**Kick-off: UV disinfection robot for grocery shops**

A grocery chain will let us disinfect its shelves and freezer doors at night. We need a self-driving, four-wheel warehouse cart that carries a wall of ten germicidal tubes, facing left. We are a start-up: the first two robots must be in shops within four months. After that we expect to build 20 a year, and to change details between lots.

- **Light.** Our UV lab has fixed ten 55 W, 254 nm tubes, 15 by 1,148 mm, with G5 pins. They must light fittings from 550 to 1,750 mm above the floor, 0.5 to 1 m away, one side of the aisle at a pass.
- **Size.** At most 650 mm wide, 1,200 mm long and 2,300 mm high, to pass the stock-room doors and turn in an aisle. At most 140 kg, for the van's tail lift.
- **Power.** No trailing cord. 24 V batteries, to suit our chargers; 760 W in all while treating; 2 hours of light a charge.
- **Travel.** At least 0.8 m/s between aisles. From full speed it must stop within 0.25 m.
- **Floor.** Level and indoors, but up to 12 mm out of true under one wheel. Every wheel must keep its load.
- **People.** The lamps must go out when anybody comes near from any side, even somebody who then stands still. A stop control must sit 1.0 to 1.4 m above the floor. A finger or palm on the lamp side must not reach a tube.
- **Breakdown.** One person must be able to push a dead robot out of the aisle.
- **Cost.** Parts and outside work at most $20,000 a robot, and special tools at most $8,000 in all.

Processes and suppliers are open.

**Design reasoning**

## Decisions

**1. A 1,200 mm band from 1,148 mm tubes.** One row at one height falls short of the band. Three other layouts lose:
- Lying tubes need 1,290 mm with their end supports, over the 1,200 mm length limit.
- Two rows stacked end to end need 2,580 mm, over the height limit.
- A lift adds a drive and moving cables.

So the tubes stand upright in two groups of five, side by side, one 310 mm higher. Their glass and caps span 475 to 1,933 mm. The price is that all ten overlap only from 785 to 1,623 mm; above and below, five do the work.

**2. Four wheels that all stay down.** At an estimated 118 kg the robot weighs 1,158 N, with its centre of mass about 655 mm up and 28 mm left of centre. A rigid four-wheel frame would lift a wheel on a 12 mm fault. A single rear caster would leave 95 mm between the centre of mass and the sideways tipping line; two casters on a 450 mm track leave 197 mm.

I therefore hang two casters on a rocker with a central pivot. Rubber pads stop it at ±2°, which is 225 × tan 2° = 8 mm up or down at each caster. Until a pad is reached the rocker supports the robot sideways little better than one caster would.

The rocker is a 50 mm square 6061 bar. With 262 N at 225 mm, and a 24 mm bore at its middle, it sees about 3 MPa. Its section suits the pivot bushes and the M16 threads, not the stress.

**3. Driving and stopping.** The front wheels drive and steer by their difference in speed.
- Need: 2% rolling drag (23 N) plus 0.5 m/s² (59 N) is about 80 N, or 4 Nm a wheel. Each gearmotor is rated at 8 Nm, with 20 Nm peak.
- Speed: 2,000 rpm through 20:1 gives 100 rpm. I use 95 rpm, which is 1.0 m/s on 200 mm wheels.
- Braking: a 1 Nm spring brake holds 20 Nm at each wheel. Two give 400 N, so 400 / 118 = 3.4 m/s² and 0.15 m from 1 m/s. A reaction time of 0.05 s adds 0.05 m.

Each brake has a hand lever that latches off, for pushing a dead robot.

**4. Wheel load kept off the gearbox.** A wheel straight on the gearbox output would load its small bearings. Instead a 20 mm C45 shaft runs in two 6004 bearings, 46 mm between centres, in a turned housing. The dished hub lets the housing reach inside the wheel, so the tread's middle is only 11 mm beyond the outer bearing's. The left wheel's 389 N puts 389 × 57 / 46 = 482 N on that bearing. A stock wheel isn't dished this way, so hub and tyre are our own.

**5. A tower we can alter between lots.** A welded frame would be stiff, but each change of lamp height would need new steelwork. On sawn 40 mm slotted aluminium profile, ballasts and upper rails can slide to a new height, and a redrawn lamp board bolts on without a change to the frame. Four posts stand 330 by 800 mm apart. Gussets stiffen the joints above the deck; where the lamp board is in the way, a bought corner bracket does it.

The boards are 12 mm plywood and the ledges 25 mm, routed from sheet without moulds or dies. Lamps hang on the left and ballasts on the right, which partly balances them.

**6. Guarding glass without losing the light.** Ordinary glass and acrylic stop 254 nm, and UV-grade quartz in this size would threaten the cost aim. The guards are 3 mm aluminium with 60 by 9.5 mm slots, too narrow for a 12 mm finger. At a pitch of 66 by 12.5 mm, 69% is open. The guard stands 44 mm clear of the tubes. At 2 mm thick, a 100 N palm would move it an estimated 26 mm at about 185 MPa, close to yield; 3 mm brings that to at most 26 × 2/3 = 17 mm and 185 × 2/3 = 123 MPa.

At their upright edges the guards alone would leave 67 mm open to the boards. Strips of 12 mm plywood close this: one up the outer ends of each group's ledges, and five between the ledges, beside the boards' seam. They leave no gap over 8 mm, and unlike metal they need no earth wires. Strips and thicker guards cost some light.

**7. Two batteries.** With one pack, the lamps could drain the supply that drives and steers the robot. The lamps get 24 V × 80 Ah = 1,920 Wh and the base 480 Wh. Ten tubes with their losses draw an estimated 680 W and the base 80 W. A 1,000 W inverter feeds five stock 120 V ballasts, two tubes each; special 24 V ballasts would save the inverter but threaten the four months.

**8. Lamps off, wheels stopped.** Four thermal-array detectors, one on each side of the tower's top, also see a person who stands still. They act through a safety relay on two contactors in series. A separate safety controller reads the stop button, radio stop and two laser scanners, and releases the brakes only while it has power.

**9. Mass and tooling.** The deck is 6 mm 6061, about 9 kg. In steel it would add 17 kg, most of the 22 kg left under the limit, so chassis, deck and tower frame are aluminium. As ballast below the deck, those kilograms steady the robot more. Injection moulds for four shapes of end cap would break the tooling aim; the caps are printed in nylon.

## Making 20 a year
- **Laser-cut and folded 5052:** chassis, hatches (these stay flat), switch box, ballast panel, guards. Bends are straight, and flanges stop short of each other at the corners.
- **Laser-cut 6061:** deck plate and gussets, both flat.
- **Laser-cut and folded S355:** drive and pivot brackets, 6 and 4 mm.
- **Turned:** housings, hubs, shafts and sleeves. Both bearing seats of a housing are cut in one chucking.
- **Sawn:** profile and rocker.
- **Routed plywood:** boards worked from one side only.
- **Printed PA12:** six end caps.
- **Formed ABS belly cover and moulded rubber tyre:** these need a forming tool and a mould. The belly's walls taper so that it leaves its tool.
- **Bought:** gearmotors, casters, batteries, inverter, ballasts, scanners, detectors, switchgear and fasteners.

## Leads that must let things open
- The lamp pack feeds the inverter through a 50 A fuse, an isolator and 10 mm² leads; 680 W is 28 A.
- Base electronics stand on five hatches, whose leads let them drop 80 mm.
- Ballast cords and lower lamp leads rise in one tied bundle; upper lamp leads cross over the top.
- Bare gussets and toothed slot nuts carry the earth through the tower.

## Order of assembly
1. Weld bulkheads and doublers into the tray, coat it, press in nuts and studs.
2. Bolt the front scanner and the drives below the floor, then fit rocker and casters.
3. Fit hatches, base battery and rear scanner, run their leads, then fit the belly.
4. Load the slot nuts, screw rails and posts to the deck, and set it on the chassis.
5. Fit caps, lamp battery, inverter and switch box.
6. Add upper rails and gussets.
7. Build the lamp wall flat with its strips, setting the holders with a gauge; hang it, then the ballast panel.
8. Fit stop button and detectors, run the remaining cables, then tubes and guards last.

For service, a guard comes off with six screws and its tubes twist out.

## Check against the brief
- **First two in four months:** to be shown.
- **Lit band:** met for height, 475 to 1,933 mm. Dose at 0.5 to 1 m is to be tested, above all where only five tubes reach.
- **Size:** length and height met, 1,060 mm and about 2,050 mm over the lamp leads. Width is 582 mm over switch and socket while it runs straight, but missed while the casters swing round: a wheel then reaches 225 + 40 + 100 = 365 mm from the centre line, so up to 730 mm in all near the floor. Doorways must be taken straight, without changing direction in them. Smaller casters must cure this, with trail and wheel radius together under 325 − 225 = 100 mm, and they have to be tested on the 12 mm fault.
- **Mass:** met by estimate as modelled, 118 kg. Ballast can bring it up to the 140 kg, so the changed robot has to be weighed.
- **Power:** 24 V met; 760 W to be measured. Light time is 1,920 / 680 = 2.8 h by calculation.
- **Speed:** met, 1.0 m/s forward. The casters shade part of the rear scanner's view, so backing and turning are held to 0.3 m/s. That doesn't reveal a person in the shaded part: before release it needs sensors of its own, or proof that the tail can't strike anybody there.
- **Stopping:** 0.20 m by calculation. Ballasted to 140 kg it brakes at 400 / 140 = 2.86 m/s² and needs 0.175 + 0.05 = 0.225 m; grip and reaction time are to be tested.
- **Floor:** met with the 200 mm casters, which may differ by 15 mm; open for the smaller ones until they are tested.
- **Lamps off near people:** the detectors' coverage is to be tested.
- **Stop control:** met, 1,213 mm.
- **Tubes out of reach:** met for a finger, with slots of 9.5 mm and gaps of at most 8 mm at the guards' upright edges. From the front, a 100 N palm is estimated to move the guard at most 17 of its 44 mm, at no more than 123 MPa; to be tested.
- **Pushing when dead:** to be tested with the brakes latched off.
- **Cost:** not costed, nor are the special tools. Quotes must show parts and outside work within $20,000 a robot, and the belly's forming tool and the tyre's mould within $8,000 together, before we release it. Printed caps, plywood, sawn profile and stock ballasts serve it.

**Weak spot:** it is tall for its track. I estimate that it overturns at 14 to 16° sideways, or under about 150 N at shoulder height. It is for level floors with nobody near. Yet somebody has to push a dead one, so the drive wheels must stand further apart, within the 650 mm, with steel ballast low in the base, clear of the hatches and within the 22 kg left under the limit. Whether both at their limits withstand a sideways shove has to be worked out and tested; ballast also lengthens the stop.

The model that follows doesn't have the smaller casters, the wider drive track, the ballast or an answer to the rear scanner's shaded part yet. All of them hold up its release: tipping can hurt people, the tail may strike somebody unseen, and the casters can jam in a stock-room door.

design.py (build123d, millimetres) builds the pieces and their assembly, and ends with product, the parts list, where each made piece names the folder of its shop programs. Its other words: bodies: what moves as one, the first standing still; joins: how the copies of a body hold; joints: a tree, each at 0 in the pose drawn; holds_by: the pair that keeps a setting, or hand, or load; stops: copies that meet at the end of a range; couples: gears, screws, belts and cables; rolls: how it runs on the floor; cables: drawn only; order: each copy with the way it comes from, and how far; show: about six seconds of the product at work; along: threaded on before the wire is fixed; yearly: how many are made in a year; spec: the ratings, loads, sizes and flows of such a product; drives: what moves each axis; unit: two parts of one bought reducer or screw. Part 1 of 4:

FILE: design.py
"""UV disinfection mobile robot: a four-wheel warehouse cart that carries a wall of ten germicidal tubes.
x is to the robot's right, y forward, z up; the lamps face left."""
import functools
import math
from collections import defaultdict

from build123d import *


# ---------------------------------------------------------------- base
BASE_HALF_W, CORNER_Y, NOSE_Y, NOSE_HALF_W = 285, 452, 530, 110
FLOOR_Z, DECK_Z, DECK_T = 235, 330, 6
TRAY_T, TRAY_HALF_W, TRAY_HALF_L = 3, 281, 440
TRAY_H = DECK_Z - DECK_T - FLOOR_Z
TRAY_LIP, TRAY_LIP_HALF_L = 34, 335
BULKHEAD_Y = (-438.5, -300, 300, 438.5)
BULKHEAD_PORT_X, PORT_Z, PORT_D = (-75, 0, 75), 70, 25  # the leads pass over the rocker
DECK_SCREWS = [(x, y) for x in (-260, 260) for y in (-320, -107, 107, 320)]
DECK_SLOT, DECK_SLOTS = (42, 12), [(x, y) for x in (-250, 250) for y in (-402, 402)]
DECK_PORT, DECK_PORT_D = (-75, 60), 36
DECK_EARTHS = {"deck": (-20, 85), "lamp wall": (-115, 20), "frame": (85, 50)}
CAP_WALL, CAP_RIM, CAP_RETURN_Y, CAP_SEAM = 4, 12, 345, 0.8
CAP_SIDE_SCREWS = [(y, z) for y in (362, 420) for z in (24, 70)]  # along the base, above the floor pan
CORNER_CAP_SCREW, MID_CAP_SCREW = (215, 458), (70, 506)
CAP_BOSS_X, CAP_BOSS_Y, CAP_BOSS_Z = 67, 512, 50
FACET = math.degrees(math.atan2(NOSE_Y - CORNER_Y, BASE_HALF_W - NOSE_HALF_W))
LIGHT_L, LIGHT_H, LIGHT_ALONG, LIGHT_Z, LIGHT_DEPTH = 140, 30, 103, 57, 10
LENS_T, LENS_SEAT = 5, 4
LIGHT_SCREWS, LIGHT_SOCKET = [(-45, -22), (45, -22)], (0, -21)
LIGHT_BOARD = (136, 40, -7)  # length, height, its middle below the lens's
PCB_T = 1.6
BELLY_Z, BELLY_WALL, BELLY_FLANGE = 135, 3, 22
BELLY_HALF_W, BELLY_Y, BELLY_TAPER = 142, (-415, 300), (60, 25)
BELLY_SCREWS = [(x, y) for x in (-153, 153) for y in (-270, -40, 240)]
SCANNER_D, SCANNER_H, REAR_SCANNER_Y, POD_H = 80, 80, -295, 44  # the rear scanner stands out of the belly by POD_H
POD_HOLE = SCANNER_D + 4
HANGER_Z, HANGER_T, HANGER_Y, HANGER_LEG_X = BELLY_Z - POD_H + SCANNER_H, 2, (-346, -304), 55
HANGER_SCREWS = [(x, y) for x in (-72, 72) for y in (-336, -314)]
SCANNER_SCREWS = [(x, y) for x in (-20, 20) for y in (-20, 20)]
FRONT_SCANNER_Y = 487
SCANNER_PLATE_SCREWS = [(x, y) for x in (-30, 30) for y in (385, 420)]
BASE_PACK = (140, 280, 84)
CRADLE_T, CRADLE_DEPTH, CRADLE_GAP, CRADLE_STRIP = 2, 92, 2, (56, 16, 3)  # foam strips fill the gap round the pack
CRADLE_SCREWS = [(x, y) for x in (-90, 90) for y in (-110, 110)]
FOAM_T, FOAM_GAP = 9, CRADLE_DEPTH - CRADLE_T - BASE_PACK[2]  # soft foam, 10 kPa when squeezed by a third
FLOOR_PORTS = {"pack": (0, -128), "rear scanner": (110, -322), "left motor": (-75, 335), "right motor": (75, 335)}
MAIN_SWITCH, CHARGE_SOCKET, SOUNDER, TRAY_EARTH = (50, 52), (35, 45), (122, 63), (35, 20)  # along the base, above the floor pan
# The electronics stand on five hatches that come off from below. Each kind: plate, opening in the floor, grid of its screws
HATCH_SIZES = {"centre": ((268, 132), (232, 116), (250, 90)), "side": ((340, 108), (300, 80), (320, 40)), "short": ((200, 108), (160, 80), (180, 40))}
HATCHES = [("Centre hatch", "centre", (0, 212), 0, {"Motor driver": 0}), ("Centre hatch", "centre", (0, -212), 0, {"Computer": 0}),
           ("Fuse hatch", "side", (221, -100), -90, {"Fuse block": -40, "Pack fuses": 90}),
           ("Board hatch", "side", (-221, -100), -90, {"Converter": 90}),
           ("Safety hatch", "short", (221, 190), -90, {"Safety controller": 0})]  # piece, kind, middle, turn, units along it
UNITS = {"Motor driver": (150, 100, 52), "Computer": (150, 110, 50), "Converter": (74, 74, 32), "Fuse block": (90, 50, 35), "Pack fuses": (70, 40, 26),
         "Safety controller": (120, 60, 50)}
FUSE_LIDS, FUSE_LID_H = {"Fuse block": (76, 40), "Pack fuses": (56, 30)}, 10  # they face down through their hatch, and come off by hand
EAR, EAR_T = 14, 2
IO_BOARD, IO_HOLES = (100, 70), [(x, y) for x in (-45, 45) for y in (-30, 30)]
IO_ALONG, STANDOFF_H = -40, 10
DOUBLER, DOUBLER_AT = (112, 134, 4), (216, 369.25)  # over each drive and under the rocker's pivot, between two bulkheads

# ---------------------------------------------------------------- wheels
WHEEL_R, TYRE_W, RIM_D, RIM_W, WHEEL_X = 100, 50, 164, 46, 225
AXLE_Y, SWIVEL_Y, TRAIL = 400, -370, 40
RECESS, DRIVE_RECESS, CASTER_RECESS = (52, 146), 8, 16  # inner and outer diameter; depths
GEARBOX_X, GEAR_RATIO = 150, 20
RELEASE_Y, RELEASE_Z, RELEASE_L, RELEASE_SWING = 40, -116, 80, 15  # a brake's hand lever: its pivot from the gearbox's face, its length and swing
HOUSING_L, HOUSING_D, FLANGE_D, FLANGE_T, BOLT_CIRCLE = 80, 52, 84, 10, 70
PILOT_D, PILOT_DEPTH, LIP_D = 50, 3, 36
BEARING_6004 = (20, 42, 12, 27)  # bore, outside, width, inner ring
BEARING_AT = (12, 58)  # from the housing's flange face
SEAT_42, SHAFT_WASHER_T = 42.01, 5  # H7: the outer rings stand still under their load, and slide in
CLIP_42 = (44.5, 1.85)  # DIN 472 groove: diameter, width
SEAL_AT, SLEEVE_D = 73, 25
STACK_END = BEARING_AT[1] + BEARING_6004[2]
HUB_AT, HUB_L, HUB_BOSS_D, HUB_BORE, HUB_KEYWAY = 82, 22, 42, 20, 12.8
SHAFT_SEAT, HUB_SEAT = 20.01, 19.98  # k5 under each bearing; eased where sleeve and hub slide on
WHEEL_AT = WHEEL_X - GEARBOX_X
STUB_D, STUB_END, STUB_ROOT, SHAFT_SHOULDER, SHAFT_END = 14, -24, 10, HUB_AT + HUB_L - 1, 121
HUB_KEY, STUB_KEY = (6, 18, 93, 3.5), (5, 18, -11, 3)  # DIN 6885: width, length, middle, depth in the shaft
BRACKET_T, BRACKET_W, BRACKET_REACH, BRACKET_BEND = 6, 90, 88, 10
BRACKET_SCREWS = [(x, y) for x in (38, 74) for y in (-25, 25)]  # from the bracket's back
CENTRE_HOLE = (3.5, 3)  # for the tailstock: diameter, depth
# Both casters hang on a rocker, so that all four wheels keep their load on a floor that is 15 mm out of plane
ROCKER_L, ROCKER_W, ROCKER_Z, ROCKER_SWING, ROCKER_TAP = 510, 50, 270, 2, 36
ROCKER_UNDER = ROCKER_Z - ROCKER_W / 2
BUSH_BORE, BUSH_D, BUSH_L, BUSH_FLANGE, BUSH_FLANGE_T = 20, 24, 20, 28, 2  # ISO 2795, in a reamed H7 seat
PIVOT_PLAY = 0.06  # off the sleeve, so that it runs free in the bushes once they are pressed in
PIVOT_GAP = ROCKER_W + 2 * BUSH_FLANGE_T + 0.8  # between the brackets: 0.8 of end play, for bar that is up to 0.4 over size
PIVOT_T, PIVOT_W, PIVOT_BEND, PIVOT_EYE, PIVOT_TOE = 4, 100, 8, 20, 64
PIVOT_STUDS = [(x, y) for x in (-35, 35) for y in (-53, 53)]  # from the pivot
STOP_PAD_T = 2
STOP_PAD_END = round((ROCKER_UNDER - FLOOR_Z - TRAY_T - STOP_PAD_T) / math.tan(math.radians(ROCKER_SWING)))
CASTER_WINDOW, CASTER_WINDOW_X = (96, 84), 217  # in the floor pan
RACE_D, RACE_NECK, RACE_H, RACE_GRIP = 72, 40, 15, 20  # the bought caster's swivel head, and what its bolt passes
CROWN_Z, CROWN_T, FORK_T, FORK_INSIDE = 222, 6, 4, 56
FORK_EYE, FORK_NOSE = 20, 28  # metal round the axle and ahead of the swivel axis
FORK_OUTSIDE = FORK_INSIDE / 2 + FORK_T

# ---------------------------------------------------------------- tower
PROFILE, SLOT_W, SLOT_LIP, SLOT_DEPTH, CORE_D = 40, 8.2, 4.3, 12.2, 6.8  # 40 series, slot 8
HALF = PROFILE / 2
POST_X, POST_Y, TOP_Z, CROSS_Z = 165, 400, 1960, 795
POST_L, LONG_L, CROSS_L = TOP_Z - DECK_Z, 2 * POST_Y - PROFILE, 2 * POST_X - PROFILE
SIDE_X, END_Y = POST_X + HALF, POST_Y + HALF
DECK_CROSS_Y, POST_TAP = 135, 24
LONG_RAIL_SCREWS, CROSS_RAIL_SCREWS = (-300, 0, 300), (-100, 100)
GUSSET, PLATE_T = 3 * PROFILE, 5
GUSSET_HOLES = [(HALF, HALF), *[p for k in (1, 2) for p in ((HALF + k * PROFILE, HALF), (HALF, HALF + k * PROFILE))]]
ANGLE_W, ANGLE_SLOT, ANGLE_SLOT_R = 36, 16, 6
COVER_L = 2 * (SIDE_X - GUSSET) - 1

# ---------------------------------------------------------------- lamp wall
BOARD_T, BOARD_FOOT, BOARD_SEAM_Z, BOARD_REAR_Y = 12, 333, 1450, -445
REAR_BOARD_TOP, FRONT_BOARD_TOP, BOARD_NOTCH = 2030, 1775, (44, 376)
WINDOWS = {"rear lower": [(-350, -55, 925, 1295), (-380, -70, 440, 680)], "rear upper": [(-350, -55, 1530, 1820)],
           "front": [(45, 330, 612, 1007), (60, 290, 1168, 1370)]}
BOARD_BOLTS = {"rear lower": [(-POST_Y, 500), (-POST_Y, 1000), (-POST_Y, 1250), (-250, DECK_Z + HALF)],
               "rear upper": [(-POST_Y, 1550), (-POST_Y, 1780), (-250, TOP_Z - HALF)],
               "front": [(POST_Y, 550), (POST_Y, 1150), (POST_Y, 1600), (250, DECK_Z + HALF)]}
TIES = [(-POST_Y, 606), (-POST_Y, 1310), (-POST_Y, 1830), (POST_Y, 1320), (POST_Y, 1710)]
LEDGE_L, LEDGE_D, LEDGE_T = 450, 80, 25
GROUPS = {-1: 740, 1: 430}  # rear and front: top of the lowest ledge
LAMP_SPAN, MID_LEDGE = 1240, 625
TUBE_D, TUBE_L, TUBE_OUT, TUBE_PITCH, TUBES, FIRST_TUBE = 15, 1148, 28, 70, 5, 65
TUBE_AT = [FIRST_TUBE + k * TUBE_PITCH for k in range(TUBES)]  # from the ledge's outer end
G5_PINS, HOLDER_H, HOLDER_STEM, HOLDER_NUT = 4.75, 38, 40, 5  # G5 cap, IEC 60061
HOLDER_SPAN = 1150.5  # set with a gauge by each holder's two nuts: 1.5 over the longest tube of IEC 60081
HOLDER_OFF = (LAMP_SPAN - HOLDER_SPAN) / 2 - HOLDER_H
LEDGE_SCREWS = (30, 170, 310, 435)
LEDGE_PILOT, GUARD_PILOT, WOOD_INSERT = (2.8, 26), (6.2, 14), (8, 10)  # diameter, depth
REFLECTOR_L, REFLECTOR_T, REFLECTOR_FLAT, REFLECTOR_AT = 510, 0.5, 24, (110, 655)
REFLECTOR_SCREWS = [(x, y) for x in (-2 * TUBE_PITCH, 2 * TUBE_PITCH) for y in (22, REFLECTOR_L - 22)]
GUARD_W, GUARD_T, GUARD_SLOT, GUARD_PITCH, GUARD_COLUMNS = 420, 3, (60, 9.5), (66, 12.5), 6
GUARD_H, GUARD_FLANGE = LAMP_SPAN + 2 * LEDGE_T, 16  # both long edges are folded in
GUARD_MIDDLE = GUARD_W / 2 - 2 * GUARD_T  # from the ledge's outer end
GUARD_SCREWS = [GUARD_MIDDLE + x for x in (-174, 174)]
GUARD_EARTH, LEDGE_WIRE = 40, (16, 44)  # a stud so high up the guard's middle, a hole in each ledge
LEDGE_STEP = (406, 17)  # room for the guard's inner flange: from where, how deep
GUARD_FIELDS = [(2 * LEDGE_T, 48), (2 * LEDGE_T + MID_LEDGE, 47)]  # lower edge, rows
LEDGE_LEVELS = (-LEDGE_T / 2, MID_LEDGE + LEDGE_T / 2, LAMP_SPAN + LEDGE_T / 2)
# Plywood strips close the room between the boards and the guards' folded edges
SIDE_STRIP = (3, 64)  # its back and front edge, from the boards; clear of the cable ties and the guard
SIDE_STRIP_MIDDLE = sum(SIDE_STRIP) / 2
SEAM_STRIPS, SEAM_STRIP_Y, SEAM_SCREWS = {"Long seam strip": 313, "Short seam strip": 278}, -7, (-100, 100)
LEDGE_HEIGHTS = sorted(z + level for z in GROUPS.values() for level in LEDGE_LEVELS)  # all six cross the seam
SEAM_ROOMS = [((a + b) / 2, b - a - LEDGE_T) for a, b in zip(LEDGE_HEIGHTS, LEDGE_HEIGHTS[1:])]  # middle, clear height

# ---------------------------------------------------------------- ballast panel, deck gear
PANEL_Z, PANEL_H, PANEL_DEPTH, PANEL_T, PANEL_GAP = 1250, 505, 13.5, 1.5, 12.5
PANEL_SCREWS = [(y, z) for y in (-POST_Y, POST_Y) for z in (-222, 222)]
PANEL_EARTH = (-340, -215)
VENT_D, VENT_PITCH, VENTS = 5, 12.5, 39
BALLAST_Y, BALLAST_Z, BALLAST = [-260 + 120 * k for k in range(5)], 1595, (60, 235, 34)
BALLAST_HOLES = [(x, y) for x in (-20, 20) for y in (-128, 128)]
STOP_X, STOP_Z, STOP_BOX, STOP_GLAND = 142, 1213, (62, 50), -14
STOP_SCREWS = [(POST_X - STOP_X, z) for z in (-23, 23)]
INVERTER_AT, INVERTER = (10, -220), (220, 350, 85)
INVERTER_SCREWS = [(x, y) for x in (-120, 120) for y in (-100, 100)]
OUTLETS = [(-75, 58), (-35, 58)]
BOX_AT, BOX, BOX_T, BOX_EDGE = (30, -210), (90, 350, 78), 1.5, 5
SADDLE_T, SADDLE_W, SADDLE_Y, SADDLE_SCREW_X = 2, 24, (-135, 135), 125  # two straps carry the box 1 mm clear of the inverter
SADDLE_H = INVERTER[2] + 1 + SADDLE_T
BOX_Z = DECK_Z + SADDLE_H
SADDLE_STUD_X = [BOX_AT[0] - INVERTER_AT[0] + x for x in (-25, 25)]
DIN_Y, DIN_STUD_X, BOX_IO_Y = 70, (-26, 26), -80
DIN_MODULES = ("Safety relay", "Breaker", "Contactor", "Contactor")
BOX_COVER_SCREWS, BOX_COVER_SCREW_Z = (-150, 0, 150), 12
BOX_PORTS, BOX_PORT_Z, BOX_SIGNAL_PORT, SMALL_PORT_D = (-20, 20), 45, (-30, 48), 20
BOX_EARTH_Y, COVER_EARTH_Y = 138, -130
BOX_LAMPS, BOX_END_EARTH = [(-135, 47), (-75, 47)], (13, 38)
DIN_W, DIN_H, MODULE_W, MODULE_NOSE = 35, 7.5, 18, 45  # top-hat rail to EN 60715, devices to DIN 43880
MODULE_X = [(k - 1.5) * MODULE_W for k in range(len(DIN_MODULES))]
LAMP_PACK_AT, LAMP_PACK = (-8, 255), (264, 180, 194)
CLAMP_H = LAMP_PACK[2] + FOAM_GAP
CLAMP_T, CLAMP_LEG_X, CLAMP_LEG_W, CLAMP_FOOT_Y = 2, (-100, 100), 28, 120
CLAMP_LEG_Y, CLAMP_TOE, CLAMP_STUD_Y = LAMP_PACK[1] / 2 + 2.5, CLAMP_FOOT_Y + 13, (62, 78)
LAMP_GEAR = {"Lamp fuse": ((-50, 0), 70, 30, 26), "Lamp isolator": ((55, 0), 56, 56, 24)}
STRIP_Y, STRIP, PLUG_PITCH = -90, (36, 300, 38), 52

X, Y, Z = Vector(1, 0, 0), Vector(0, 1, 0), Vector(0, 0, 1)
ON_BASE, BELOW = (Align.CENTER, Align.CENTER, Align.MIN), (Align.CENTER, Align.CENTER, Align.MAX)
SIGNS = (-1, 1)


# ================================================================ shared outlines
def round_corners(points, radii):
    """A polygon with a radius of its own at each corner."""
    with BuildSketch() as outline:
        with BuildLine():
            Polyline(*points, close=True)
        make_face()
        for point, radius in zip(points, radii):
            if radius:
                fillet(outline.vertices().sort_by_distance((*point, 0))[0], radius)
    return outline.sketch


def bent(line, t, r):
    """The section of a sheet, t thick, folded along this middle line with the inside radius r."""
    points = [Vector(p) for p in line]
    ways = [(b - a).normalized() for a, b in zip(points, points[1:])]
    corners, radii = [], []
    for side in SIGNS:
        for point, a, b in list(zip(points, ways[:1] + ways, ways + ways[-1:]))[::side]:
            corner = point + Z.cross(a + b) * (side * t / 2 / (1 + a.dot(b)))
            turn = a.cross(b).Z * side
            corners.append((corner.X, corner.Y))
            radii.append(0 if abs(turn) < 1e-6 else r if turn > 0 else r + t)
    return round_corners(corners[::-1], radii[::-1])


def channel(width, height, t):
    """A U of these outside sizes that stands on y = 0."""
    x = (width - t) / 2
    return bent([(-x, height), (-x, t / 2), (x, t / 2), (x, height)], t, t)


def plan(side, end):
    """The base from above, set in by these amounts at its sides and ends."""
    a = math.radians(FACET)
    x, crease = BASE_HALF_W - side, NOSE_HALF_W - end * math.tan(a / 2)
    quarter = [(x, NOSE_Y - end - (x - crease) * math.tan(a)), (crease, NOSE_Y - end)]
    half = quarter + [(-u, v) for u, v in quarter[::-1]]
    corner, blend = max(12 - side, 4), 150 - end
    return round_corners(half + [(-u, -v) for u, v in half], [corner, blend, blend, corner] * 2)


def light_plane(hand):
    """The middle of a light bar on the right (1) or left (-1) facet of the nose, from the floor pan's level."""
    a = math.radians(FACET)
    at = (hand * (NOSE_HALF_W + LIGHT_ALONG * math.cos(a)), NOSE_Y - LIGHT_ALONG * math.sin(a), LIGHT_Z)
    out = Vector(hand * math.sin(a), math.cos(a), 0)
    return Plane(at, x_dir=Z.cross(out), z_dir=out)


def turned(profile):
    """A solid of revolution about z from (diameter, z) points."""
    with BuildPart() as piece:
        with BuildSketch(Plane.XZ):
            with BuildLine():
                Polyline(*[(d / 2, z) for d, z in profile], close=True)
            make_face()
        revolve(axis=Axis.Z)
    return piece.part


def bolt_circle():
    return [(BOLT_CIRCLE / 2 * math.cos(a), BOLT_CIRCLE / 2 * math.sin(a)) for a in (math.radians(45 + 90 * k) for k in range(4))]


def ear_holes(length, at=(0, 0)):
    return [(at[0] + s * (length + EAR) / 2, at[1]) for s in SIGNS]


def moved(points, by):
    return [(x + by[0], y + by[1]) for x, y in points]


def grid(length, width):
    return [(sx * length / 2, sy * width / 2) for sx in SIGNS for sy in SIGNS]


def unit_studs(units):
    return [p for name, along in units.items() for p in ear_holes(UNITS[name][0], (along, 0))]


HATCH_SCREWS = [tuple((Location((*at, 0), (0, 0, turn)) * Pos(*p)).position)[:2] for _, kind, at, turn, _ in HATCHES for p in grid(*HATCH_SIZES[kind][2])]
DRIVE_SCREWS = [(s * (GEARBOX_X + FLANGE_T + x), AXLE_Y + y) for s in SIGNS for x, y in BRACKET_SCREWS]
DOUBLER_STUDS = moved([p for p in DRIVE_SCREWS if p[0] > 0], (-DOUBLER_AT[0], -DOUBLER_AT[1]))
ROCKER_STUDS = moved(PIVOT_STUDS, (0, SWIVEL_Y))
SADDLE_SCREWS = [(INVERTER_AT[0] + s * SADDLE_SCREW_X, INVERTER_AT[1] + y) for s in SIGNS for y in SADDLE_Y]
DECK_TAPS = moved(INVERTER_SCREWS, INVERTER_AT) + SADDLE_SCREWS
BOX_STUDS = [(INVERTER_AT[0] + x, INVERTER_AT[1] + y) for x in SADDLE_STUD_X for y in SADDLE_Y]
FLOOR_NUTS = BELLY_SCREWS + CRADLE_SCREWS + SCANNER_PLATE_SCREWS + HANGER_SCREWS + HATCH_SCREWS
FOOT_NUTS = [p for sx in SIGNS for sy in SIGNS for p in ((sx * (SIDE_X + HALF), sy * POST_Y), (sx * POST_X, sy * (END_Y + HALF)))]
CLAMP_NUTS = [(LAMP_PACK_AT[0] + x, LAMP_PACK_AT[1] + CLAMP_FOOT_Y) for x in CLAMP_LEG_X]
CLAMP_STUDS = [p for at, length, _, _ in LAMP_GEAR.values() for p in ear_holes(length, at)] + [(x, y) for x in CLAMP_LEG_X for y in CLAMP_STUD_Y]
CAP_TOP_SCREWS = [(sx * x, sy * y) for x, y in (CORNER_CAP_SCREW, MID_CAP_SCREW) for sx in SIGNS for sy in SIGNS]
UNDER_DECK_SCREWS = ([(s * POST_X, y) for s in SIGNS for y in (-POST_Y, *LONG_RAIL_SCREWS, POST_Y)]
                     + [(x, DECK_CROSS_Y) for x in CROSS_RAIL_SCREWS])
CLINCH = {4: (5.4, 7.9, 2), 5: (6.4, 8.7, 2), 6: (8.7, 11, 4), 8: (10.5, 12.7, 5.5)}  # shank, body, height


# ================================================================ base
def make_chassis_tray():
    x, low, high = TRAY_HALF_W - TRAY_T / 2, TRAY_T / 2, TRAY_H - TRAY_T / 2
    lip = TRAY_HALF_W - TRAY_LIP
    with BuildPart() as tray:
        with BuildSketch(Plane.XZ):
            add(bent([(-lip, high), (-x, high), (-x, low), (x, low), (x, high), (lip, high)], TRAY_T, TRAY_T))
        extrude(amount=TRAY_HALF_L, both=True)
        with Locations(*[(0, s * (TRAY_LIP_HALF_L + 100), TRAY_H - 2 * TRAY_T) for s in SIGNS]):  # the lips end short of the axles
            Box(600, 200, 10, align=ON_BASE, mode=Mode.SUBTRACT)
        with BuildSketch():  # floor holes
            for d, points in ((8, ROCKER_STUDS), (9, DRIVE_SCREWS), (PORT_D, FLOOR_PORTS.values()), (CLINCH[5][0], FLOOR_NUTS)):
                with Locations(*points):
                    Circle(d / 2)
            with Locations(*[(s * CASTER_WINDOW_X, SWIVEL_Y) for s in SIGNS]):
                RectangleRounded(*CASTER_WINDOW, 20)
            for _, kind, at, turn, _ in HATCHES:
                with Locations(at):
                    RectangleRounded(*HATCH_SIZES[kind][1], 5, rotation=turn)
        extrude(amount=TRAY_T, mode=Mode.SUBTRACT)
        with Locations(*[(*p, TRAY_H) for p in DECK_SCREWS]):
            Hole(CLINCH[6][0] / 2, TRAY_T)
        for s, fittings in ((1, {MAIN_SWITCH: 22.3, SOUNDER: 12.2, TRAY_EARTH: 5.5}), (-1, {CHARGE_SOCKET: 20.3})):
            with BuildSketch(Plane.YZ.offset(s * x)):
                with Locations(*[(e * y, z) for e in SIGNS for y, z in CAP_SIDE_SCREWS]):
                    Circle(CLINCH[4][0] / 2)
                for at, d in fittings.items():
                    with Locations(at):
                        Circle(d / 2)
            extrude(amount=TRAY_T, both=True, mode=Mode.SUBTRACT)
    return tray.part


def make_bulkhead():
    x, h, step = TRAY_HALF_W - TRAY_T - 0.5, TRAY_H - TRAY_T, TRAY_HALF_W - TRAY_LIP - 2
    side = [(x - 4, 0), (x, 4), (x, h - 7.5), (x - 4, h - 3.5), (step, h - 3.5), (step, h)]
    with BuildPart() as plate:
        with BuildSketch():
            Polygon(*side, *[(-u, v) for u, v in side[::-1]], align=None)
            with Locations(*[(u, PORT_Z - TRAY_T) for u in BULKHEAD_PORT_X]):
                Circle(PORT_D / 2, mode=Mode.SUBTRACT)
            with Locations((-POST_X, h), (POST_X, h)):  # room for the screws under the deck
                RectangleRounded(26, 20, 3, mode=Mode.SUBTRACT)
        extrude(amount=TRAY_T)
    return plate.part


def make_doubler(d, points):
    with BuildPart() as plate:
        with BuildSketch():
            RectangleRounded(*DOUBLER[:2], 6)
            with Locations(*points):
                Circle(d / 2, mode=Mode.SUBTRACT)
        extrude(amount=DOUBLER[2] / 2, both=True)
    return plate.part


def make_drive_doubler():
    """The right-hand one; turned over, it is the left."""
    return make_doubler(8, DOUBLER_STUDS)


def make_caster_doubler():
    return make_doubler(8.5, moved(ROCKER_STUDS, (0, DOUBLER_AT[1])))


def make_hatch(name):
    _, kind, _, _, units = next(hatch for hatch in HATCHES if hatch[0] == name)
    plate, _, screws = HATCH_SIZES[kind]
    with BuildPart() as hatch:
        with BuildSketch():
            RectangleRounded(*plate, 8)
            for holder in filter(FUSE_LIDS.get, units):
                with Locations((units[holder], 0)):
                    RectangleRounded(*[size + 2 for size in FUSE_LIDS[holder]], 4, mode=Mode.SUBTRACT)
        extrude(amount=TRAY_T)
        with Locations(*grid(*screws)):
            Hole(3)
        with Locations(*unit_studs(units)):
            Hole(2)
        if name == "Board hatch":
            with Locations(*moved(IO_HOLES, (IO_ALONG, 0))):
                Hole(2.1)
    return hatch.part


def make_centre_hatch():
    return make_hatch("Centre hatch")


def make_fuse_hatch():
    return make_hatch("Fuse hatch")


def make_board_hatch():
    return make_hatch("Board hatch")


def make_safety_hatch():
    return make_hatch("Safety hatch")


def make_deck_plate():
    with BuildPart() as deck:
        with BuildSketch():
            add(plan(BASE_HALF_W - TRAY_HALF_W + 0.5, CAP_RIM + CAP_SEAM))
            for d, points in ((DECK_PORT_D, [DECK_PORT]), (9, UNDER_DECK_SCREWS), (CLINCH[8][0], FOOT_NUTS + CLAMP_NUTS),
                              (5, [*DECK_TAPS, *DECK_EARTHS.values()])):
                with Locations(*points):
                    Circle(d / 2, mode=Mode.SUBTRACT)
            with Locations(*DECK_SLOTS):
                SlotOverall(*DECK_SLOT, rotation=90, mode=Mode.SUBTRACT)
        extrude(amount=DECK_T)
        with Locations(*[(*p, DECK_T) for p in DECK_SCREWS]):
            CounterSinkHole(3.3, 6.75, counter_sink_angle=90)
        with Locations(*[(*p, DECK_T) for p in CAP_TOP_SCREWS]):
            CounterSinkHole(2.25, 4.5, counter_sink_angle=90)
    return deck.part


@functools.cache
def end_shell():
    """The skin of one end of the base, from which its three caps are cut."""
    with BuildPart() as shell:
        extrude(plan(0, 0), amount=DECK_Z - FLOOR_Z, dir=Z)
        fillet(shell.edges().group_by(Axis.Z)[-1], 3)
        fillet(shell.edges().group_by(Axis.Z)[0], 3)
        for low, high, end in ((0, 4, 16), (4, TRAY_H - 5, CAP_WALL), (TRAY_H - 5, TRAY_H, 34), (TRAY_H, TRAY_H + DECK_T, CAP_RIM)):
            with BuildSketch(Plane.XY.offset(low)):
                add(plan(CAP_WALL, end))
            extrude(amount=high - low, mode=Mode.SUBTRACT)
        Box(2 * (BASE_HALF_W - CAP_WALL), 2 * (TRAY_HALF_L + 0.5), TRAY_H, align=ON_BASE, mode=Mode.SUBTRACT)
        split(bisect_by=Plane.XZ.offset(-CAP_RETURN_Y), keep=Keep.BOTTOM)
    return shell.part


def make_corner_cap(hand=1):
    light = light_plane(1)
    with BuildPart() as cap:
        add(end_shell())
        split(bisect_by=Plane.YZ.offset(NOSE_HALF_W + CAP_SEAM / 2))
        with BuildSketch(light.offset(-2)):  # frame behind the lens
            with Locations((0, -4)):
                RectangleRounded(LIGHT_L + 8, LIGHT_H + 18, 4)
        extrude(amount=2 - LIGHT_DEPTH)
        with BuildSketch(light):
            RectangleRounded(LIGHT_L + 1, LIGHT_H + 1, 8.5)
        extrude(amount=-LENS_SEAT, mode=Mode.SUBTRACT)
        with BuildSketch(light):
            RectangleRounded(LIGHT_L - 8, LIGHT_H - 7, 4)
        extrude(amount=-LIGHT_DEPTH, mode=Mode.SUBTRACT)
        with BuildSketch(light.offset(-LIGHT_DEPTH)):
            with Locations(*LIGHT_SCREWS):
                Circle(1.15)
        extrude(amount=8.5, mode=Mode.SUBTRACT)
        with BuildSketch(light.offset(-LIGHT_DEPTH)), Locations(LIGHT_SOCKET):  # room for the socket's solder joints
            SlotOverall(10, 6)
        extrude(amount=3.5, mode=Mode.SUBTRACT)
        with Locations((*CORNER_CAP_SCREW, TRAY_H)):
            Cylinder(6, 10, align=BELOW)
            Hole(2.5, 10)
        with BuildSketch(Plane.YZ.offset(BASE_HALF_W)):
            with Locations(*CAP_SIDE_SCREWS):
                Circle(2.5)
        extrude(amount=-CAP_WALL, mode=Mode.SUBTRACT)
        if hand < 0:
            mirror(about=Plane.YZ, mode=Mode.REPLACE)
    return cap.part


def make_corner_cap_right():
    return make_corner_cap(1)


def make_corner_cap_left():
    return make_corner_cap(-1)


def make_tail_cap():
    with BuildPart() as cap:
        add(end_shell())
        Box(2 * NOSE_HALF_W - CAP_SEAM, 2 * NOSE_Y + 10, 400, mode=Mode.INTERSECT)
        with Locations(*[(s * MID_CAP_SCREW[0], MID_CAP_SCREW[1], TRAY_H) for s in SIGNS]):
            Cylinder(6, 10, align=BELOW)
            Hole(2.5, 10)
        with BuildSketch(Plane.XZ.offset(-CAP_BOSS_Y)):  # bosses for the radio or the camera
            with Locations(*[(s * CAP_BOSS_X, CAP_BOSS_Z) for s in SIGNS]):
                Circle(4.5)
                Circle(1.4, mode=Mode.SUBTRACT)
        extrude(amount=CAP_BOSS_Y - NOSE_Y + 2)
    return cap.part


def make_nose_cap():
    with BuildPart() as cap:
        add(make_tail_cap())
        with BuildSketch(Plane.XZ.offset(-NOSE_Y)):
            with GridLocations(90, 0, 2, 1), Locations((0, CAP_BOSS_Z)):
                Circle(8.5)
        extrude(amount=CAP_WALL, mode=Mode.SUBTRACT)
    return cap.part


def make_lens():
    with BuildPart() as lens:
        with BuildSketch():
            RectangleRounded(LIGHT_L, LIGHT_H, 8)
        extrude(amount=LENS_T)
    return lens.part


def make_light_board():
    with BuildPart() as board:
        with BuildSketch():
            with Locations((0, LIGHT_BOARD[2])):
                Rectangle(*LIGHT_BOARD[:2])
            with Locations(*LIGHT_SCREWS):
                Circle(1.6, mode=Mode.SUBTRACT)
        extrude(amount=PCB_T)
    return board.part


def make_io_board():
    with BuildPart() as board:
        with BuildSketch():
            Rectangle(*IO_BOARD)
            with Locations(*IO_HOLES):
                Circle(1.6, mode=Mode.SUBTRACT)
        extrude(amount=PCB_T)
    return board.part


def belly_form(skin):
    """The room inside the belly cover, grown by skin; the floor pan lies on z = 0."""
    depth, middle, length = FLOOR_Z - BELLY_Z - BELLY_WALL, sum(BELLY_Y) / 2, BELLY_Y[1] - BELLY_Y[0]
    with BuildPart() as form:
        for z in (0, depth + skin):
            sizes = [full - 2 * (taper * z / depth + (BELLY_WALL - skin) * math.hypot(1, taper / depth))
                     for full, taper in zip((2 * BELLY_HALF_W, length), BELLY_TAPER)]
            with BuildSketch(Plane.XY.offset(-z)), Locations((0, middle)):
                Rectangle(*sizes)
        loft(ruled=True)
        fillet(form.edges() - form.edges().group_by(Axis.Z)[-1], 12 + skin)
    return form.part


def make_belly_cover():
    with BuildPart() as cover:
        with BuildSketch(), Locations((0, sum(BELLY_Y) / 2)):
            Rectangle(2 * (BELLY_HALF_W + BELLY_FLANGE), BELLY_Y[1] - BELLY_Y[0] + BELLY_FLANGE)
        extrude(amount=-BELLY_WALL)
        add(belly_form(BELLY_WALL))
        add(belly_form(0), mode=Mode.SUBTRACT)
        with Locations(*BELLY_SCREWS):
            Hole(3.25, BELLY_WALL)
        with Locations((0, REAR_SCANNER_Y, BELLY_Z - FLOOR_Z)):
            Hole(POD_HOLE / 2, BELLY_WALL)
    return cover.part


def make_battery_cradle():
    t, x, lip = CRADLE_T, BASE_PACK[0] / 2 + CRADLE_T / 2 + CRADLE_GAP, CRADLE_SCREWS[-1][0] + 9
    top = CRADLE_DEPTH - t / 2
    with BuildPart() as cradle:
        with BuildSketch(Plane.XZ):
            add(bent([(-lip, top), (-x, top), (-x, t / 2), (x, t / 2), (x, top), (lip, top)], t, t))
        extrude(amount=BASE_PACK[1] / 2 - 4, both=True)
        with BuildSketch(Plane.YZ):  # end stops
            add(channel(BASE_PACK[1] + 2 * (t + CRADLE_GAP), 25, t))
        extrude(amount=30, both=True)
        with Locations(*[(*p, CRADLE_DEPTH) for p in CRADLE_SCREWS]):
            Hole(3, t)
    return cradle.part


def make_battery_pad():
    with BuildPart() as pad:
        with BuildSketch():
            RectangleRounded(BASE_PACK[0] - 20, BASE_PACK[1] - 60, 10)
        extrude(amount=FOAM_T)
    return pad.part


def make_cradle_strip():
    with BuildPart() as strip:
        with BuildSketch():
            RectangleRounded(*CRADLE_STRIP[:2], 2)
        extrude(amount=CRADLE_STRIP[2])
    return strip.part


def make_scanner_plate():
    with BuildPart() as plate:
        with BuildSketch():
            with Locations((0, -42)):
                RectangleRounded(84, 150, 8)
            Circle(7, mode=Mode.SUBTRACT)
            with Locations(*SCANNER_SCREWS):
                Circle(2.25, mode=Mode.SUBTRACT)
            with Locations(*moved(SCANNER_PLATE_SCREWS, (0, -FRONT_SCANNER_Y))):
                Circle(2.75, mode=Mode.SUBTRACT)
        extrude(amount=TRAY_T)
    return plate.part


def make_scanner_hanger():
    """It hangs the rear scanner from the floor pan; z = 0 lies on the scanner."""
    t, top, lip = HANGER_T, FLOOR_Z - HANGER_Z - HANGER_T / 2, HANGER_SCREWS[-1][0] + 10
    x, (back, front) = HANGER_LEG_X - t / 2, HANGER_Y
    with BuildPart() as hanger:
        with BuildSketch(Plane.XZ.offset(-front)):
            add(bent([(-lip, top), (-x, top), (-x, t / 2), (x, t / 2), (x, top), (lip, top)], t, t))
        extrude(amount=front - back)
        with BuildSketch(), Locations((0, REAR_SCANNER_Y)):
            RectangleRounded(SCANNER_D, 54, 6)
        extrude(amount=t)
        with Locations((0, REAR_SCANNER_Y, t)):
            Hole(8)
            with Locations(*SCANNER_SCREWS):
                Hole(2.25)
        with Locations(*HANGER_SCREWS):
            Hole(3)
    return hanger.part


# ================================================================ drives and casters
def make_drive_bracket():
    """z runs outward along the axle from the bracket's back, x points up."""
    top = FLOOR_Z - WHEEL_R
    with BuildPart() as bracket:
        with BuildSketch(Plane.XZ):
            add(bent([(-BRACKET_W / 2, BRACKET_T / 2), (top - BRACKET_T / 2, BRACKET_T / 2), (top - BRACKET_T / 2, BRACKET_REACH)], BRACKET_T, BRACKET_BEND))
        extrude(amount=BRACKET_W / 2, both=True)
        fillet(bracket.edges().filter_by(Axis.Z).group_by(Axis.X)[0], 40)
        Hole(HOUSING_D / 2 + 0.4, BRACKET_T)
        with Locations(*bolt_circle()):
            Hole(3.3, BRACKET_T)
        with BuildSketch(Plane.YZ.offset(top)):
            with Locations(*[(y, z) for z, y in BRACKET_SCREWS]):
                Circle(4.5)
        extrude(amount=-BRACKET_T, mode=Mode.SUBTRACT)
    return bracket.part


def make_bearing_housing():
    with BuildPart() as housing:
        Cylinder(FLANGE_D / 2, FLANGE_T, align=ON_BASE)
        Cylinder(HOUSING_D / 2, HOUSING_L, align=ON_BASE)
        Hole(LIP_D / 2)
        Hole(PILOT_D / 2, PILOT_DEPTH)  # centres the gearbox
        with Locations((0, 0, HOUSING_L)):
            Hole(SEAT_42 / 2, HOUSING_L - BEARING_AT[0])  # for two 6004 and the seal
        chamfer(housing.edges().group_by(Axis.Z)[0] + housing.edges().group_by(Axis.Z)[-1], 0.8)
        with Locations((0, 0, STACK_END + 0.1)):
            Cylinder(CLIP_42[0] / 2, CLIP_42[1], align=ON_BASE, mode=Mode.SUBTRACT)
        with Locations(*bolt_circle()):
            Hole(3.3, FLANGE_T)
    return housing.part


def make_wheel_shaft():
    """A short seat on each side of a shoulder, so that each bearing is pressed on from its own end."""
    shoulder, collar, second = SHAFT_SHOULDER, BEARING_AT[0] + BEARING_6004[2], BEARING_AT[1]
    with BuildPart() as shaft:
        add(turned([(0, STUB_END), (STUB_D - 1.6, STUB_END), (STUB_D - 0.02, STUB_END + 0.8), (STUB_D - 0.02, STUB_ROOT),
                    (18.4, STUB_ROOT), (SHAFT_SEAT, STUB_ROOT + 0.8), (SHAFT_SEAT, collar), (SLEEVE_D, collar), (SLEEVE_D, second),
                    (SHAFT_SEAT, second), (SHAFT_SEAT, STACK_END), (HUB_SEAT, STACK_END + 1), (HUB_SEAT, shoulder - 0.8), (18.4, shoulder), (9.4, shoulder),
                    (9.4, shoulder + 3.5), (12, shoulder + 3.5), (12, SHAFT_END - 1.2), (9.6, SHAFT_END), (CENTRE_HOLE[0], SHAFT_END), (0, SHAFT_END - CENTRE_HOLE[1])]))
        for d, (width, length, middle, depth) in ((20, HUB_KEY), (STUB_D, STUB_KEY)):
            with BuildSketch(Plane.YZ.offset(d / 2 - depth)), Locations((0, middle)):
                SlotOverall(length, width, rotation=90)
            extrude(amount=depth, mode=Mode.SUBTRACT)
    return shaft.part


def make_tube(outside, bore, length):
    with BuildPart() as tube:
        Cylinder(outside / 2, length, align=ON_BASE)
        Hole(bore / 2)
        chamfer(tube.edges().filter_by(GeomType.CIRCLE).group_by(SortBy.RADIUS)[-1], 0.4)
    return tube.part


# outside, bore and length of the turned spacers
SPACERS = {"seal_sleeve": (SLEEVE_D, 20.1, HUB_AT - STACK_END), "pivot_sleeve": (BUSH_BORE - PIVOT_PLAY, 12.2, PIVOT_GAP), "panel_spacer": (16, 8.5, PANEL_GAP)}


def make_seal_sleeve():
    return make_tube(*SPACERS["seal_sleeve"])


def make_pivot_sleeve():
    return make_tube(*SPACERS["pivot_sleeve"])


def make_panel_spacer():
    return make_tube(*SPACERS["panel_spacer"])


def recess():
    """The ring that is milled out of a hub's face, from z = 0 upward."""
    with BuildPart() as ring:
        with BuildSketch():
            Circle(RECESS[1] / 2)
            Circle(RECESS[0] / 2, mode=Mode.SUBTRACT)
        extrude(amount=RIM_W / 2)
        fillet(ring.edges().group_by(Axis.Z)[0], 3)
    return ring.part


def make_drive_hub():
    """Dished, so that the bearing housing reaches in to the tread's middle; z = 0 is that middle."""
    face, web = RIM_W / 2, HUB_AT - WHEEL_AT
    with BuildPart() as hub:
        add(turned([(RECESS[1], -face), (RIM_D - 2, -face), (RIM_D, 1 - face), (RIM_D, face - 1), (RIM_D - 2, face), (HUB_BOSS_D, face),
                    (HUB_BOSS_D, web + HUB_L), (21, web + HUB_L), (HUB_BORE, web + HUB_L - 0.5), (HUB_BORE, web + 0.5), (21, web), (RECESS[1], web)]))
        with Locations((0, 0, face - DRIVE_RECESS)):
            add(recess(), mode=Mode.SUBTRACT)
        Box(HUB_KEYWAY, HUB_KEY[0], 100, align=(Align.MIN, Align.CENTER, Align.CENTER), mode=Mode.SUBTRACT)  # keyway, DIN 6885
    return hub.part


def make_tyre():
    bore, face, side = RIM_D / 2 + 0.05, RIM_W / 2, TYRE_W / 2
    with BuildPart() as tyre:
        with BuildSketch(Plane.XZ):
            with BuildLine():
                Polyline((WHEEL_R - 10, -side), (bore + 2, -side), (bore, -face), (bore, face), (bore + 2, side), (WHEEL_R - 10, side))
                ThreePointArc((WHEEL_R - 10, side), (WHEEL_R, 0), (WHEEL_R - 10, -side))
            section = make_face()
            fillet([v for v in section.vertices() if abs(v.X - WHEEL_R + 10) < 0.01], 8)
        revolve(axis=Axis.Z)
    return tyre.part


def make_rocker():
    """The origin is on the pivot, which runs along y."""
    with BuildPart() as beam:
        Box(ROCKER_L, ROCKER_W, ROCKER_W)
        with Locations(Plane.XZ.offset(ROCKER_W / 2), Plane.ZX.offset(ROCKER_W / 2)):
            CounterSinkHole(BUSH_D / 2, BUSH_D / 2 + 0.5, counter_sink_angle=90)
        with Locations(*[Plane((s * WHEEL_X, 0, -ROCKER_W / 2), z_dir=-Z) for s in SIGNS]):
            Hole(7)
            Hole(8, ROCKER_TAP)  # M16
    return beam.part


def make_pivot_bracket():
    """It stands on z = 0, with its inner face PIVOT_GAP / 2 from the origin."""
    t, y, pivot = PIVOT_T, (PIVOT_GAP + PIVOT_T) / 2, ROCKER_Z - FLOOR_Z - TRAY_T - DOUBLER[2]
    with BuildPart() as bracket:
        with BuildSketch(Plane.YZ):
            add(bent([(y, pivot + PIVOT_EYE), (y, t / 2), (PIVOT_TOE, t / 2)], t, PIVOT_BEND))
        extrude(amount=PIVOT_W / 2, both=True)
        fillet(bracket.edges().filter_by(Axis.Y).group_by(Axis.Z)[-1], 15)
        with Locations(Plane((0, 0, pivot), z_dir=Y)):
            Hole(6.15)
        with Locations(*[p for p in PIVOT_STUDS if p[1] > 0]):
            Hole(4.5)
    return bracket.part


def make_rocker_pad():
    with BuildPart() as pad:
        with BuildSketch():
            RectangleRounded(ROCKER_W, ROCKER_W, 3)
        extrude(amount=STOP_PAD_T)
    return pad.part


# ================================================================ tower
def profile_section():
    """Outline and voids of the slotted profile, as lists of corners."""
    under, floor = HALF - SLOT_LIP, HALF - SLOT_DEPTH
    slot = [(HALF, SLOT_W / 2), (under, SLOT_W / 2), (under, 10), (12.4, 10), (floor, 5.4)]
    corner = [(HALF - 3 + 3 * math.cos(a), HALF - 3 + 3 * math.sin(a)) for a in (math.radians(30 * k) for k in range(4))]
    side = [(u, -v) for u, v in slot] + slot[::-1] + corner
    void = [(12, 12), (17.5, 12), (17.5, 17.5), (12, 17.5)]
    turns = [(1, 0), (0, 1), (-1, 0), (0, -1)]
    spun = lambda points, c, s: [(u * c - v * s, u * s + v * c) for u, v in points]
    return [p for turn in turns for p in spun(side, *turn)], [spun(void, *turn) for turn in turns]


def make_profile(length, tapped=0):
    outline, voids = profile_section()
    with BuildPart() as bar:
        with BuildSketch():
            Polygon(*outline, align=None)
            for void in voids:
                Polygon(*void, align=None, mode=Mode.SUBTRACT)
            Circle(CORE_D / 2, mode=Mode.SUBTRACT)
        extrude(amount=length)
        if tapped:
            Hole(4, tapped)  # M8
    return bar.part


def make_post():
    return make_profile(POST_L, POST_TAP)


def make_long_rail():
    return make_profile(LONG_L)


def make_cross_rail():
    return make_profile(CROSS_L)


def make_gusset():
    with BuildPart() as gusset:
        with BuildSketch() as outline:
            Polygon((0, 0), (GUSSET, 0), (GUSSET, PROFILE), (PROFILE, GUSSET), (0, GUSSET), align=None)
            fillet(outline.vertices(), 2)
            with Locations(*GUSSET_HOLES):
                Circle(4.25, mode=Mode.SUBTRACT)
        extrude(amount=PLATE_T)
    return gusset.part


ANGLE_OUTLINE = [(0, 0), (PROFILE, 0), (PROFILE, PLATE_T), (PLATE_T, PROFILE), (0, PROFILE)]
ANGLE_VOID = [(PLATE_T, PLATE_T), (PROFILE - 5.5, PLATE_T), (PLATE_T, PROFILE - 5.5)]


def make_corner_bracket():
    with BuildPart() as bracket:
        with BuildSketch():
            Polygon(*ANGLE_OUTLINE, align=None)
            Polygon(*ANGLE_VOID, align=None, mode=Mode.SUBTRACT)
        extrude(amount=ANGLE_W / 2, both=True)
        with BuildSketch(Plane.XZ.offset(-PLATE_T)), Locations((PLATE_T + PROFILE, 0)):  # the slot through the brace lets the screws in
            RectangleRounded(2 * PROFILE, ANGLE_SLOT, ANGLE_SLOT_R)
        extrude(amount=-PROFILE, mode=Mode.SUBTRACT)
        with Locations(Plane((HALF, 0, 0), z_dir=Y), Plane((0, HALF, 0), z_dir=X)):
            Hole(4.25, PLATE_T)
    return bracket.part


COVER_SIDE = [(18, 0), (18, 1.5), (-18, 1.5), (-18, 0), (-3.8, 0), (-3.8, -4.6), (-5.5, -4.6), (-5.5, -6), (-2.3, -6), (-2.3, 0)]
COVER_OUTLINE = COVER_SIDE + [(-u, v) for u, v in COVER_SIDE[:3:-1]]


def make_slot_cover():
    with BuildPart() as cover:
        with BuildSketch():
            Polygon(*COVER_OUTLINE, align=None)
        extrude(amount=COVER_L / 2, both=True)
    return cover.part


# ================================================================ lamp wall
BOARD_OUTLINES = {
    "rear lower": [(BOARD_NOTCH[0] - END_Y, BOARD_FOOT), (0, BOARD_FOOT), (0, BOARD_SEAM_Z), (BOARD_REAR_Y, BOARD_SEAM_Z), (BOARD_REAR_Y, 890),
                   (-END_Y, 890), (-END_Y, BOARD_NOTCH[1]), (BOARD_NOTCH[0] - END_Y, BOARD_NOTCH[1])],
    "rear upper": [(BOARD_REAR_Y, BOARD_SEAM_Z + 1), (0, BOARD_SEAM_Z + 1), (0, REAR_BOARD_TOP), (BOARD_REAR_Y, REAR_BOARD_TOP)],
    "front": [(0.5, BOARD_FOOT), (END_Y - BOARD_NOTCH[0], BOARD_FOOT), (END_Y - BOARD_NOTCH[0], BOARD_NOTCH[1]), (END_Y, BOARD_NOTCH[1]),
              (END_Y, FRONT_BOARD_TOP), (0.5, FRONT_BOARD_TOP)]}


def board_at(y, z):
    if y > 0:
        return "front" if z < FRONT_BOARD_TOP else None
    return "rear lower" if z < BOARD_SEAM_Z else "rear upper"


def along_wall(group, distance):
    """y of a place that lies so far from the outer end of a group's ledges."""
    return group * (END_Y - distance)


WALL_SCREWS = [p for g, z in GROUPS.items() for level in LEDGE_LEVELS for s in LEDGE_SCREWS if board_at(*(p := (along_wall(g, s), z + level)))]
WALL_SCREWS += [(SEAM_STRIP_Y, middle + s) for middle, _ in SEAM_ROOMS for s in SEAM_SCREWS]
WALL_PILOTS = [(along_wall(g, TUBE_AT[2]) + x, z + at + y) for g, z in GROUPS.items() for at in REFLECTOR_AT for x, y in REFLECTOR_SCREWS]
TIE_HOLES = [(y + s * (HALF + 1), z) for y, z in TIES for s in SIGNS if s * y < 0 and z > 700 or y < 0 and z > 890]
LOOM_HOLES = [(145, 378)]


def make_lamp_board(name):
    """x runs forward and y up, as on the robot; z = 0 is the lit face."""
    mine = lambda points: [p for p in points if board_at(*p) == name]
    outline = BOARD_OUTLINES[name]
    with BuildPart() as board:
        with BuildSketch():
            add(round_corners(outline, [5 if len(outline) > 4 else 0.5] * len(outline)))
            for y0, y1, z0, z1 in WINDOWS[name]:
                with Locations(((y0 + y1) / 2, (z0 + z1) / 2)):
                    RectangleRounded(y1 - y0, z1 - z0, 5, mode=Mode.SUBTRACT)
            for d, points in ((9, BOARD_BOLTS[name]), (2.5, mine(WALL_PILOTS)), (7, mine(TIE_HOLES)), (14, mine(LOOM_HOLES))):
                if points:
                    with Locations(*points):
                        Circle(d / 2, mode=Mode.SUBTRACT)
        extrude(amount=BOARD_T)
        with Locations(*[(*p, BOARD_T) for p in mine(WALL_SCREWS)]):
            CounterSinkHole(2.25, 4.1, counter_sink_angle=90)
    return board.part


def make_rear_lower_board():
    return make_lamp_board("rear lower")


def make_rear_upper_board():
    return make_lamp_board("rear upper")


def make_front_board():
    return make_lamp_board("front")

def pilot_hole(d, depth):
    """A blind hole under z = 0 that ends in the drill's point."""
    return turned([(0, 0), (d, 0), (d, -depth), (0, -depth - 0.3 * d)])


def make_ledge(middle):
    """x runs from the ledge's outer end, y outward from the boards."""
    step, low = LEDGE_STEP[0], LEDGE_D - LEDGE_STEP[1]
    with BuildPart() as ledge:
        with BuildSketch():
            add(round_corners([(0, 0), (LEDGE_L, 0), (LEDGE_L, low), (step, low), (step, LEDGE_D), (0, LEDGE_D)], [0, 0, 0, 7]))
            with Locations(LEDGE_WIRE):
                Circle(3, mode=Mode.SUBTRACT)
            if middle:  # the tubes go in from the front
                with Locations(*[(x, LEDGE_D) for x in TUBE_AT]):
                    SlotCenterToCenter(2 * (LEDGE_D - TUBE_OUT), TUBE_D + 7, rotation=90, mode=Mode.SUBTRACT)
            else:
                with Locations(*[(x, TUBE_OUT) for x in TUBE_AT]):
                    Circle(5.25, mode=Mode.SUBTRACT)
        extrude(amount=LEDGE_T / 2, both=True)
        with Locations(*[Plane((x, 0, 0), z_dir=-Y) for x in LEDGE_SCREWS], Plane((0, SIDE_STRIP_MIDDLE, 0), z_dir=-X)):
            add(pilot_hole(*LEDGE_PILOT), mode=Mode.SUBTRACT)
        with Locations(*[Plane((x, LEDGE_D, 0), z_dir=Y) for x in GUARD_SCREWS]):
            add(pilot_hole(*GUARD_PILOT), mode=Mode.SUBTRACT)
    return ledge.part


def make_end_ledge():
    return make_ledge(False)


def make_middle_ledge():
    return make_ledge(True)


def make_side_strip():
    """It stands against the outer ends of a group's ledges, on z = 0; x runs up from its lower end."""
    with BuildPart() as strip:
        with BuildSketch(), Locations((GUARD_H / 2, 0)):
            Rectangle(GUARD_H, SIDE_STRIP[1] - SIDE_STRIP[0])
        extrude(amount=BOARD_T)
        with Locations(*[(LEDGE_T + level, 0, BOARD_T) for level in LEDGE_LEVELS]):
            CounterSinkHole(2.25, 4.1, counter_sink_angle=90)
    return strip.part


def make_seam_strip(name):
    """x runs up from its middle, y outward from the boards."""
    with BuildPart() as strip:
        with BuildSketch(), Locations((0, SIDE_STRIP[1] / 2)):
            Rectangle(SEAM_STRIPS[name], SIDE_STRIP[1])
        extrude(amount=BOARD_T / 2, both=True)
        with Locations(*[Plane((x, 0, 0), z_dir=-Y) for x in SEAM_SCREWS]):
            add(pilot_hole(*LEDGE_PILOT), mode=Mode.SUBTRACT)
    return strip.part


def make_long_seam_strip():
    return make_seam_strip("Long seam strip")


def make_short_seam_strip():
    return make_seam_strip("Short seam strip")


def reflector_earth():
    """The back of a reflector's outer flank, where its earth screw bears."""
    rise, out = (TUBE_PITCH - REFLECTOR_FLAT) / 2, (Z - X).normalized()
    return Plane(Vector((TUBES * TUBE_PITCH - rise) / 2, REFLECTOR_L / 2, (REFLECTOR_T + rise) / 2) - out * REFLECTOR_T / 2, Y, out)


def make_reflector():
    """A trough behind each tube; its back lies on z = 0."""
    t, rise = REFLECTOR_T, (TUBE_PITCH - REFLECTOR_FLAT) / 2
    line = [(-TUBES * TUBE_PITCH / 2, t / 2 + rise)]
    for k in range(TUBES):
        x = (k - TUBES // 2) * TUBE_PITCH
        line += [(x - REFLECTOR_FLAT / 2, t / 2), (x + REFLECTOR_FLAT / 2, t / 2), (x + TUBE_PITCH / 2, t / 2 + rise)]
    with BuildPart() as reflector:
        with BuildSketch(Plane.XZ):
            add(bent(line, t, 1))
        extrude(amount=-REFLECTOR_L)
        with Locations(*REFLECTOR_SCREWS):
            Hole(2.25, t)
        with Locations(reflector_earth()):
            Hole(2.75, 2 * t)
    return reflector.part


def guard_slots():
    """Middles of the guard's slots, row by row."""
    return [[((k - (GUARD_COLUMNS - 1) / 2) * GUARD_PITCH[0], low + (row + 0.5) * GUARD_PITCH[1]) for k in range(GUARD_COLUMNS)]
            for low, rows in GUARD_FIELDS for row in range(rows)]


def guard_blank():
    """The guard without its slots: the outer face lies on z = 0, and y runs up from the middle of the lower edge."""
    with BuildPart() as blank:
        with BuildSketch(Plane.XZ):
            add(channel(GUARD_W, GUARD_FLANGE, GUARD_T))
        extrude(amount=-GUARD_H)
        with Locations(*[(s - GUARD_MIDDLE, LEDGE_T + level) for s in GUARD_SCREWS for level in LEDGE_LEVELS]):
            Hole(2.5, GUARD_T)
        with Locations((0, GUARD_EARTH)):
            Hole(2.5, GUARD_T)
    return blank.part


def make_lamp_guard():
    with BuildPart() as guard:
        add(guard_blank())
        with Locations(*[p for row in guard_slots() for p in row]):
            Box(*GUARD_SLOT, 3 * GUARD_T, mode=Mode.SUBTRACT)
    return guard.part


# ================================================================ ballast panel, switch box, battery clamp
def make_ballast_panel():
    """The outer face lies on z = 0; x runs rearward and y up."""
    t = PANEL_T
    with BuildPart() as panel:
        with BuildSketch(Plane.XZ):
            add(channel(2 * END_Y, PANEL_DEPTH, t))
        extrude(amount=PANEL_H / 2 - 2 * t - 1, both=True)
        with BuildSketch(Plane.YZ):
            add(channel(PANEL_H, PANEL_DEPTH, t))
        extrude(amount=END_Y - 2 * t - 1, both=True)
        with BuildSketch(Plane.YZ), Locations((0, 9)), GridLocations(VENT_PITCH, 0, VENTS, 1):
            Circle(VENT_D / 2)
        extrude(amount=END_Y, both=True, mode=Mode.SUBTRACT)
        with Locations(*PANEL_SCREWS):
            Hole(4.5, t)
        with Locations(*[p for y in BALLAST_Y for p in moved(BALLAST_HOLES, (-y, BALLAST_Z - PANEL_Z - PANEL_H / 2))]):
            Hole(2.25, t)
        with Locations(PANEL_EARTH):
            Hole(2.5, t)
    return panel.part


def make_switch_box():
    t, (w, length, h) = BOX_T, BOX
    with BuildPart() as box:
        with BuildSketch(Plane.XZ):
            add(channel(w - 2 * t, 20, t))
        extrude(amount=length / 2 - 2 * t - 1, both=True)
        with BuildSketch(Plane.YZ):
            add(channel(length, h - t - 0.5, t))
        extrude(amount=w / 2 - 3 * t - 1, both=True)
        with BuildSketch(Plane.YZ.offset(t - w / 2)), Locations(BOX_SIGNAL_PORT):  # a tab for the signal leads' grommet
            with Locations((0, -8)):
                RectangleRounded(SMALL_PORT_D + 24, 52, 4)
            Circle(SMALL_PORT_D / 2, mode=Mode.SUBTRACT)
        extrude(amount=t)
        with BuildSketch(Plane.YZ), Locations(*[(y, BOX_COVER_SCREW_Z) for y in BOX_COVER_SCREWS]):
            Circle(CLINCH[4][0] / 2)
        extrude(amount=w, both=True, mode=Mode.SUBTRACT)
        with Locations(*[Plane((x, length / 2, BOX_PORT_Z), z_dir=Y) for x in BOX_PORTS]):  # for M20 glands
            Hole(10.15, t)
        with Locations(*moved(BOX_STUDS, (-BOX_AT[0], -BOX_AT[1]))):
            Hole(2.5, t)
        with Locations(*[(x, DIN_Y) for x in DIN_STUD_X]):
            Hole(2, t)
        with Locations(*[(y, BOX_IO_Y + x) for x, y in IO_HOLES]):
            Hole(2.1, t)
        with Locations(Plane((0, BOX_EARTH_Y, 0)), Plane((BOX_END_EARTH[0], -length / 2, BOX_END_EARTH[1]), z_dir=-Y)):
            Hole(2.5, t)
    return box.part
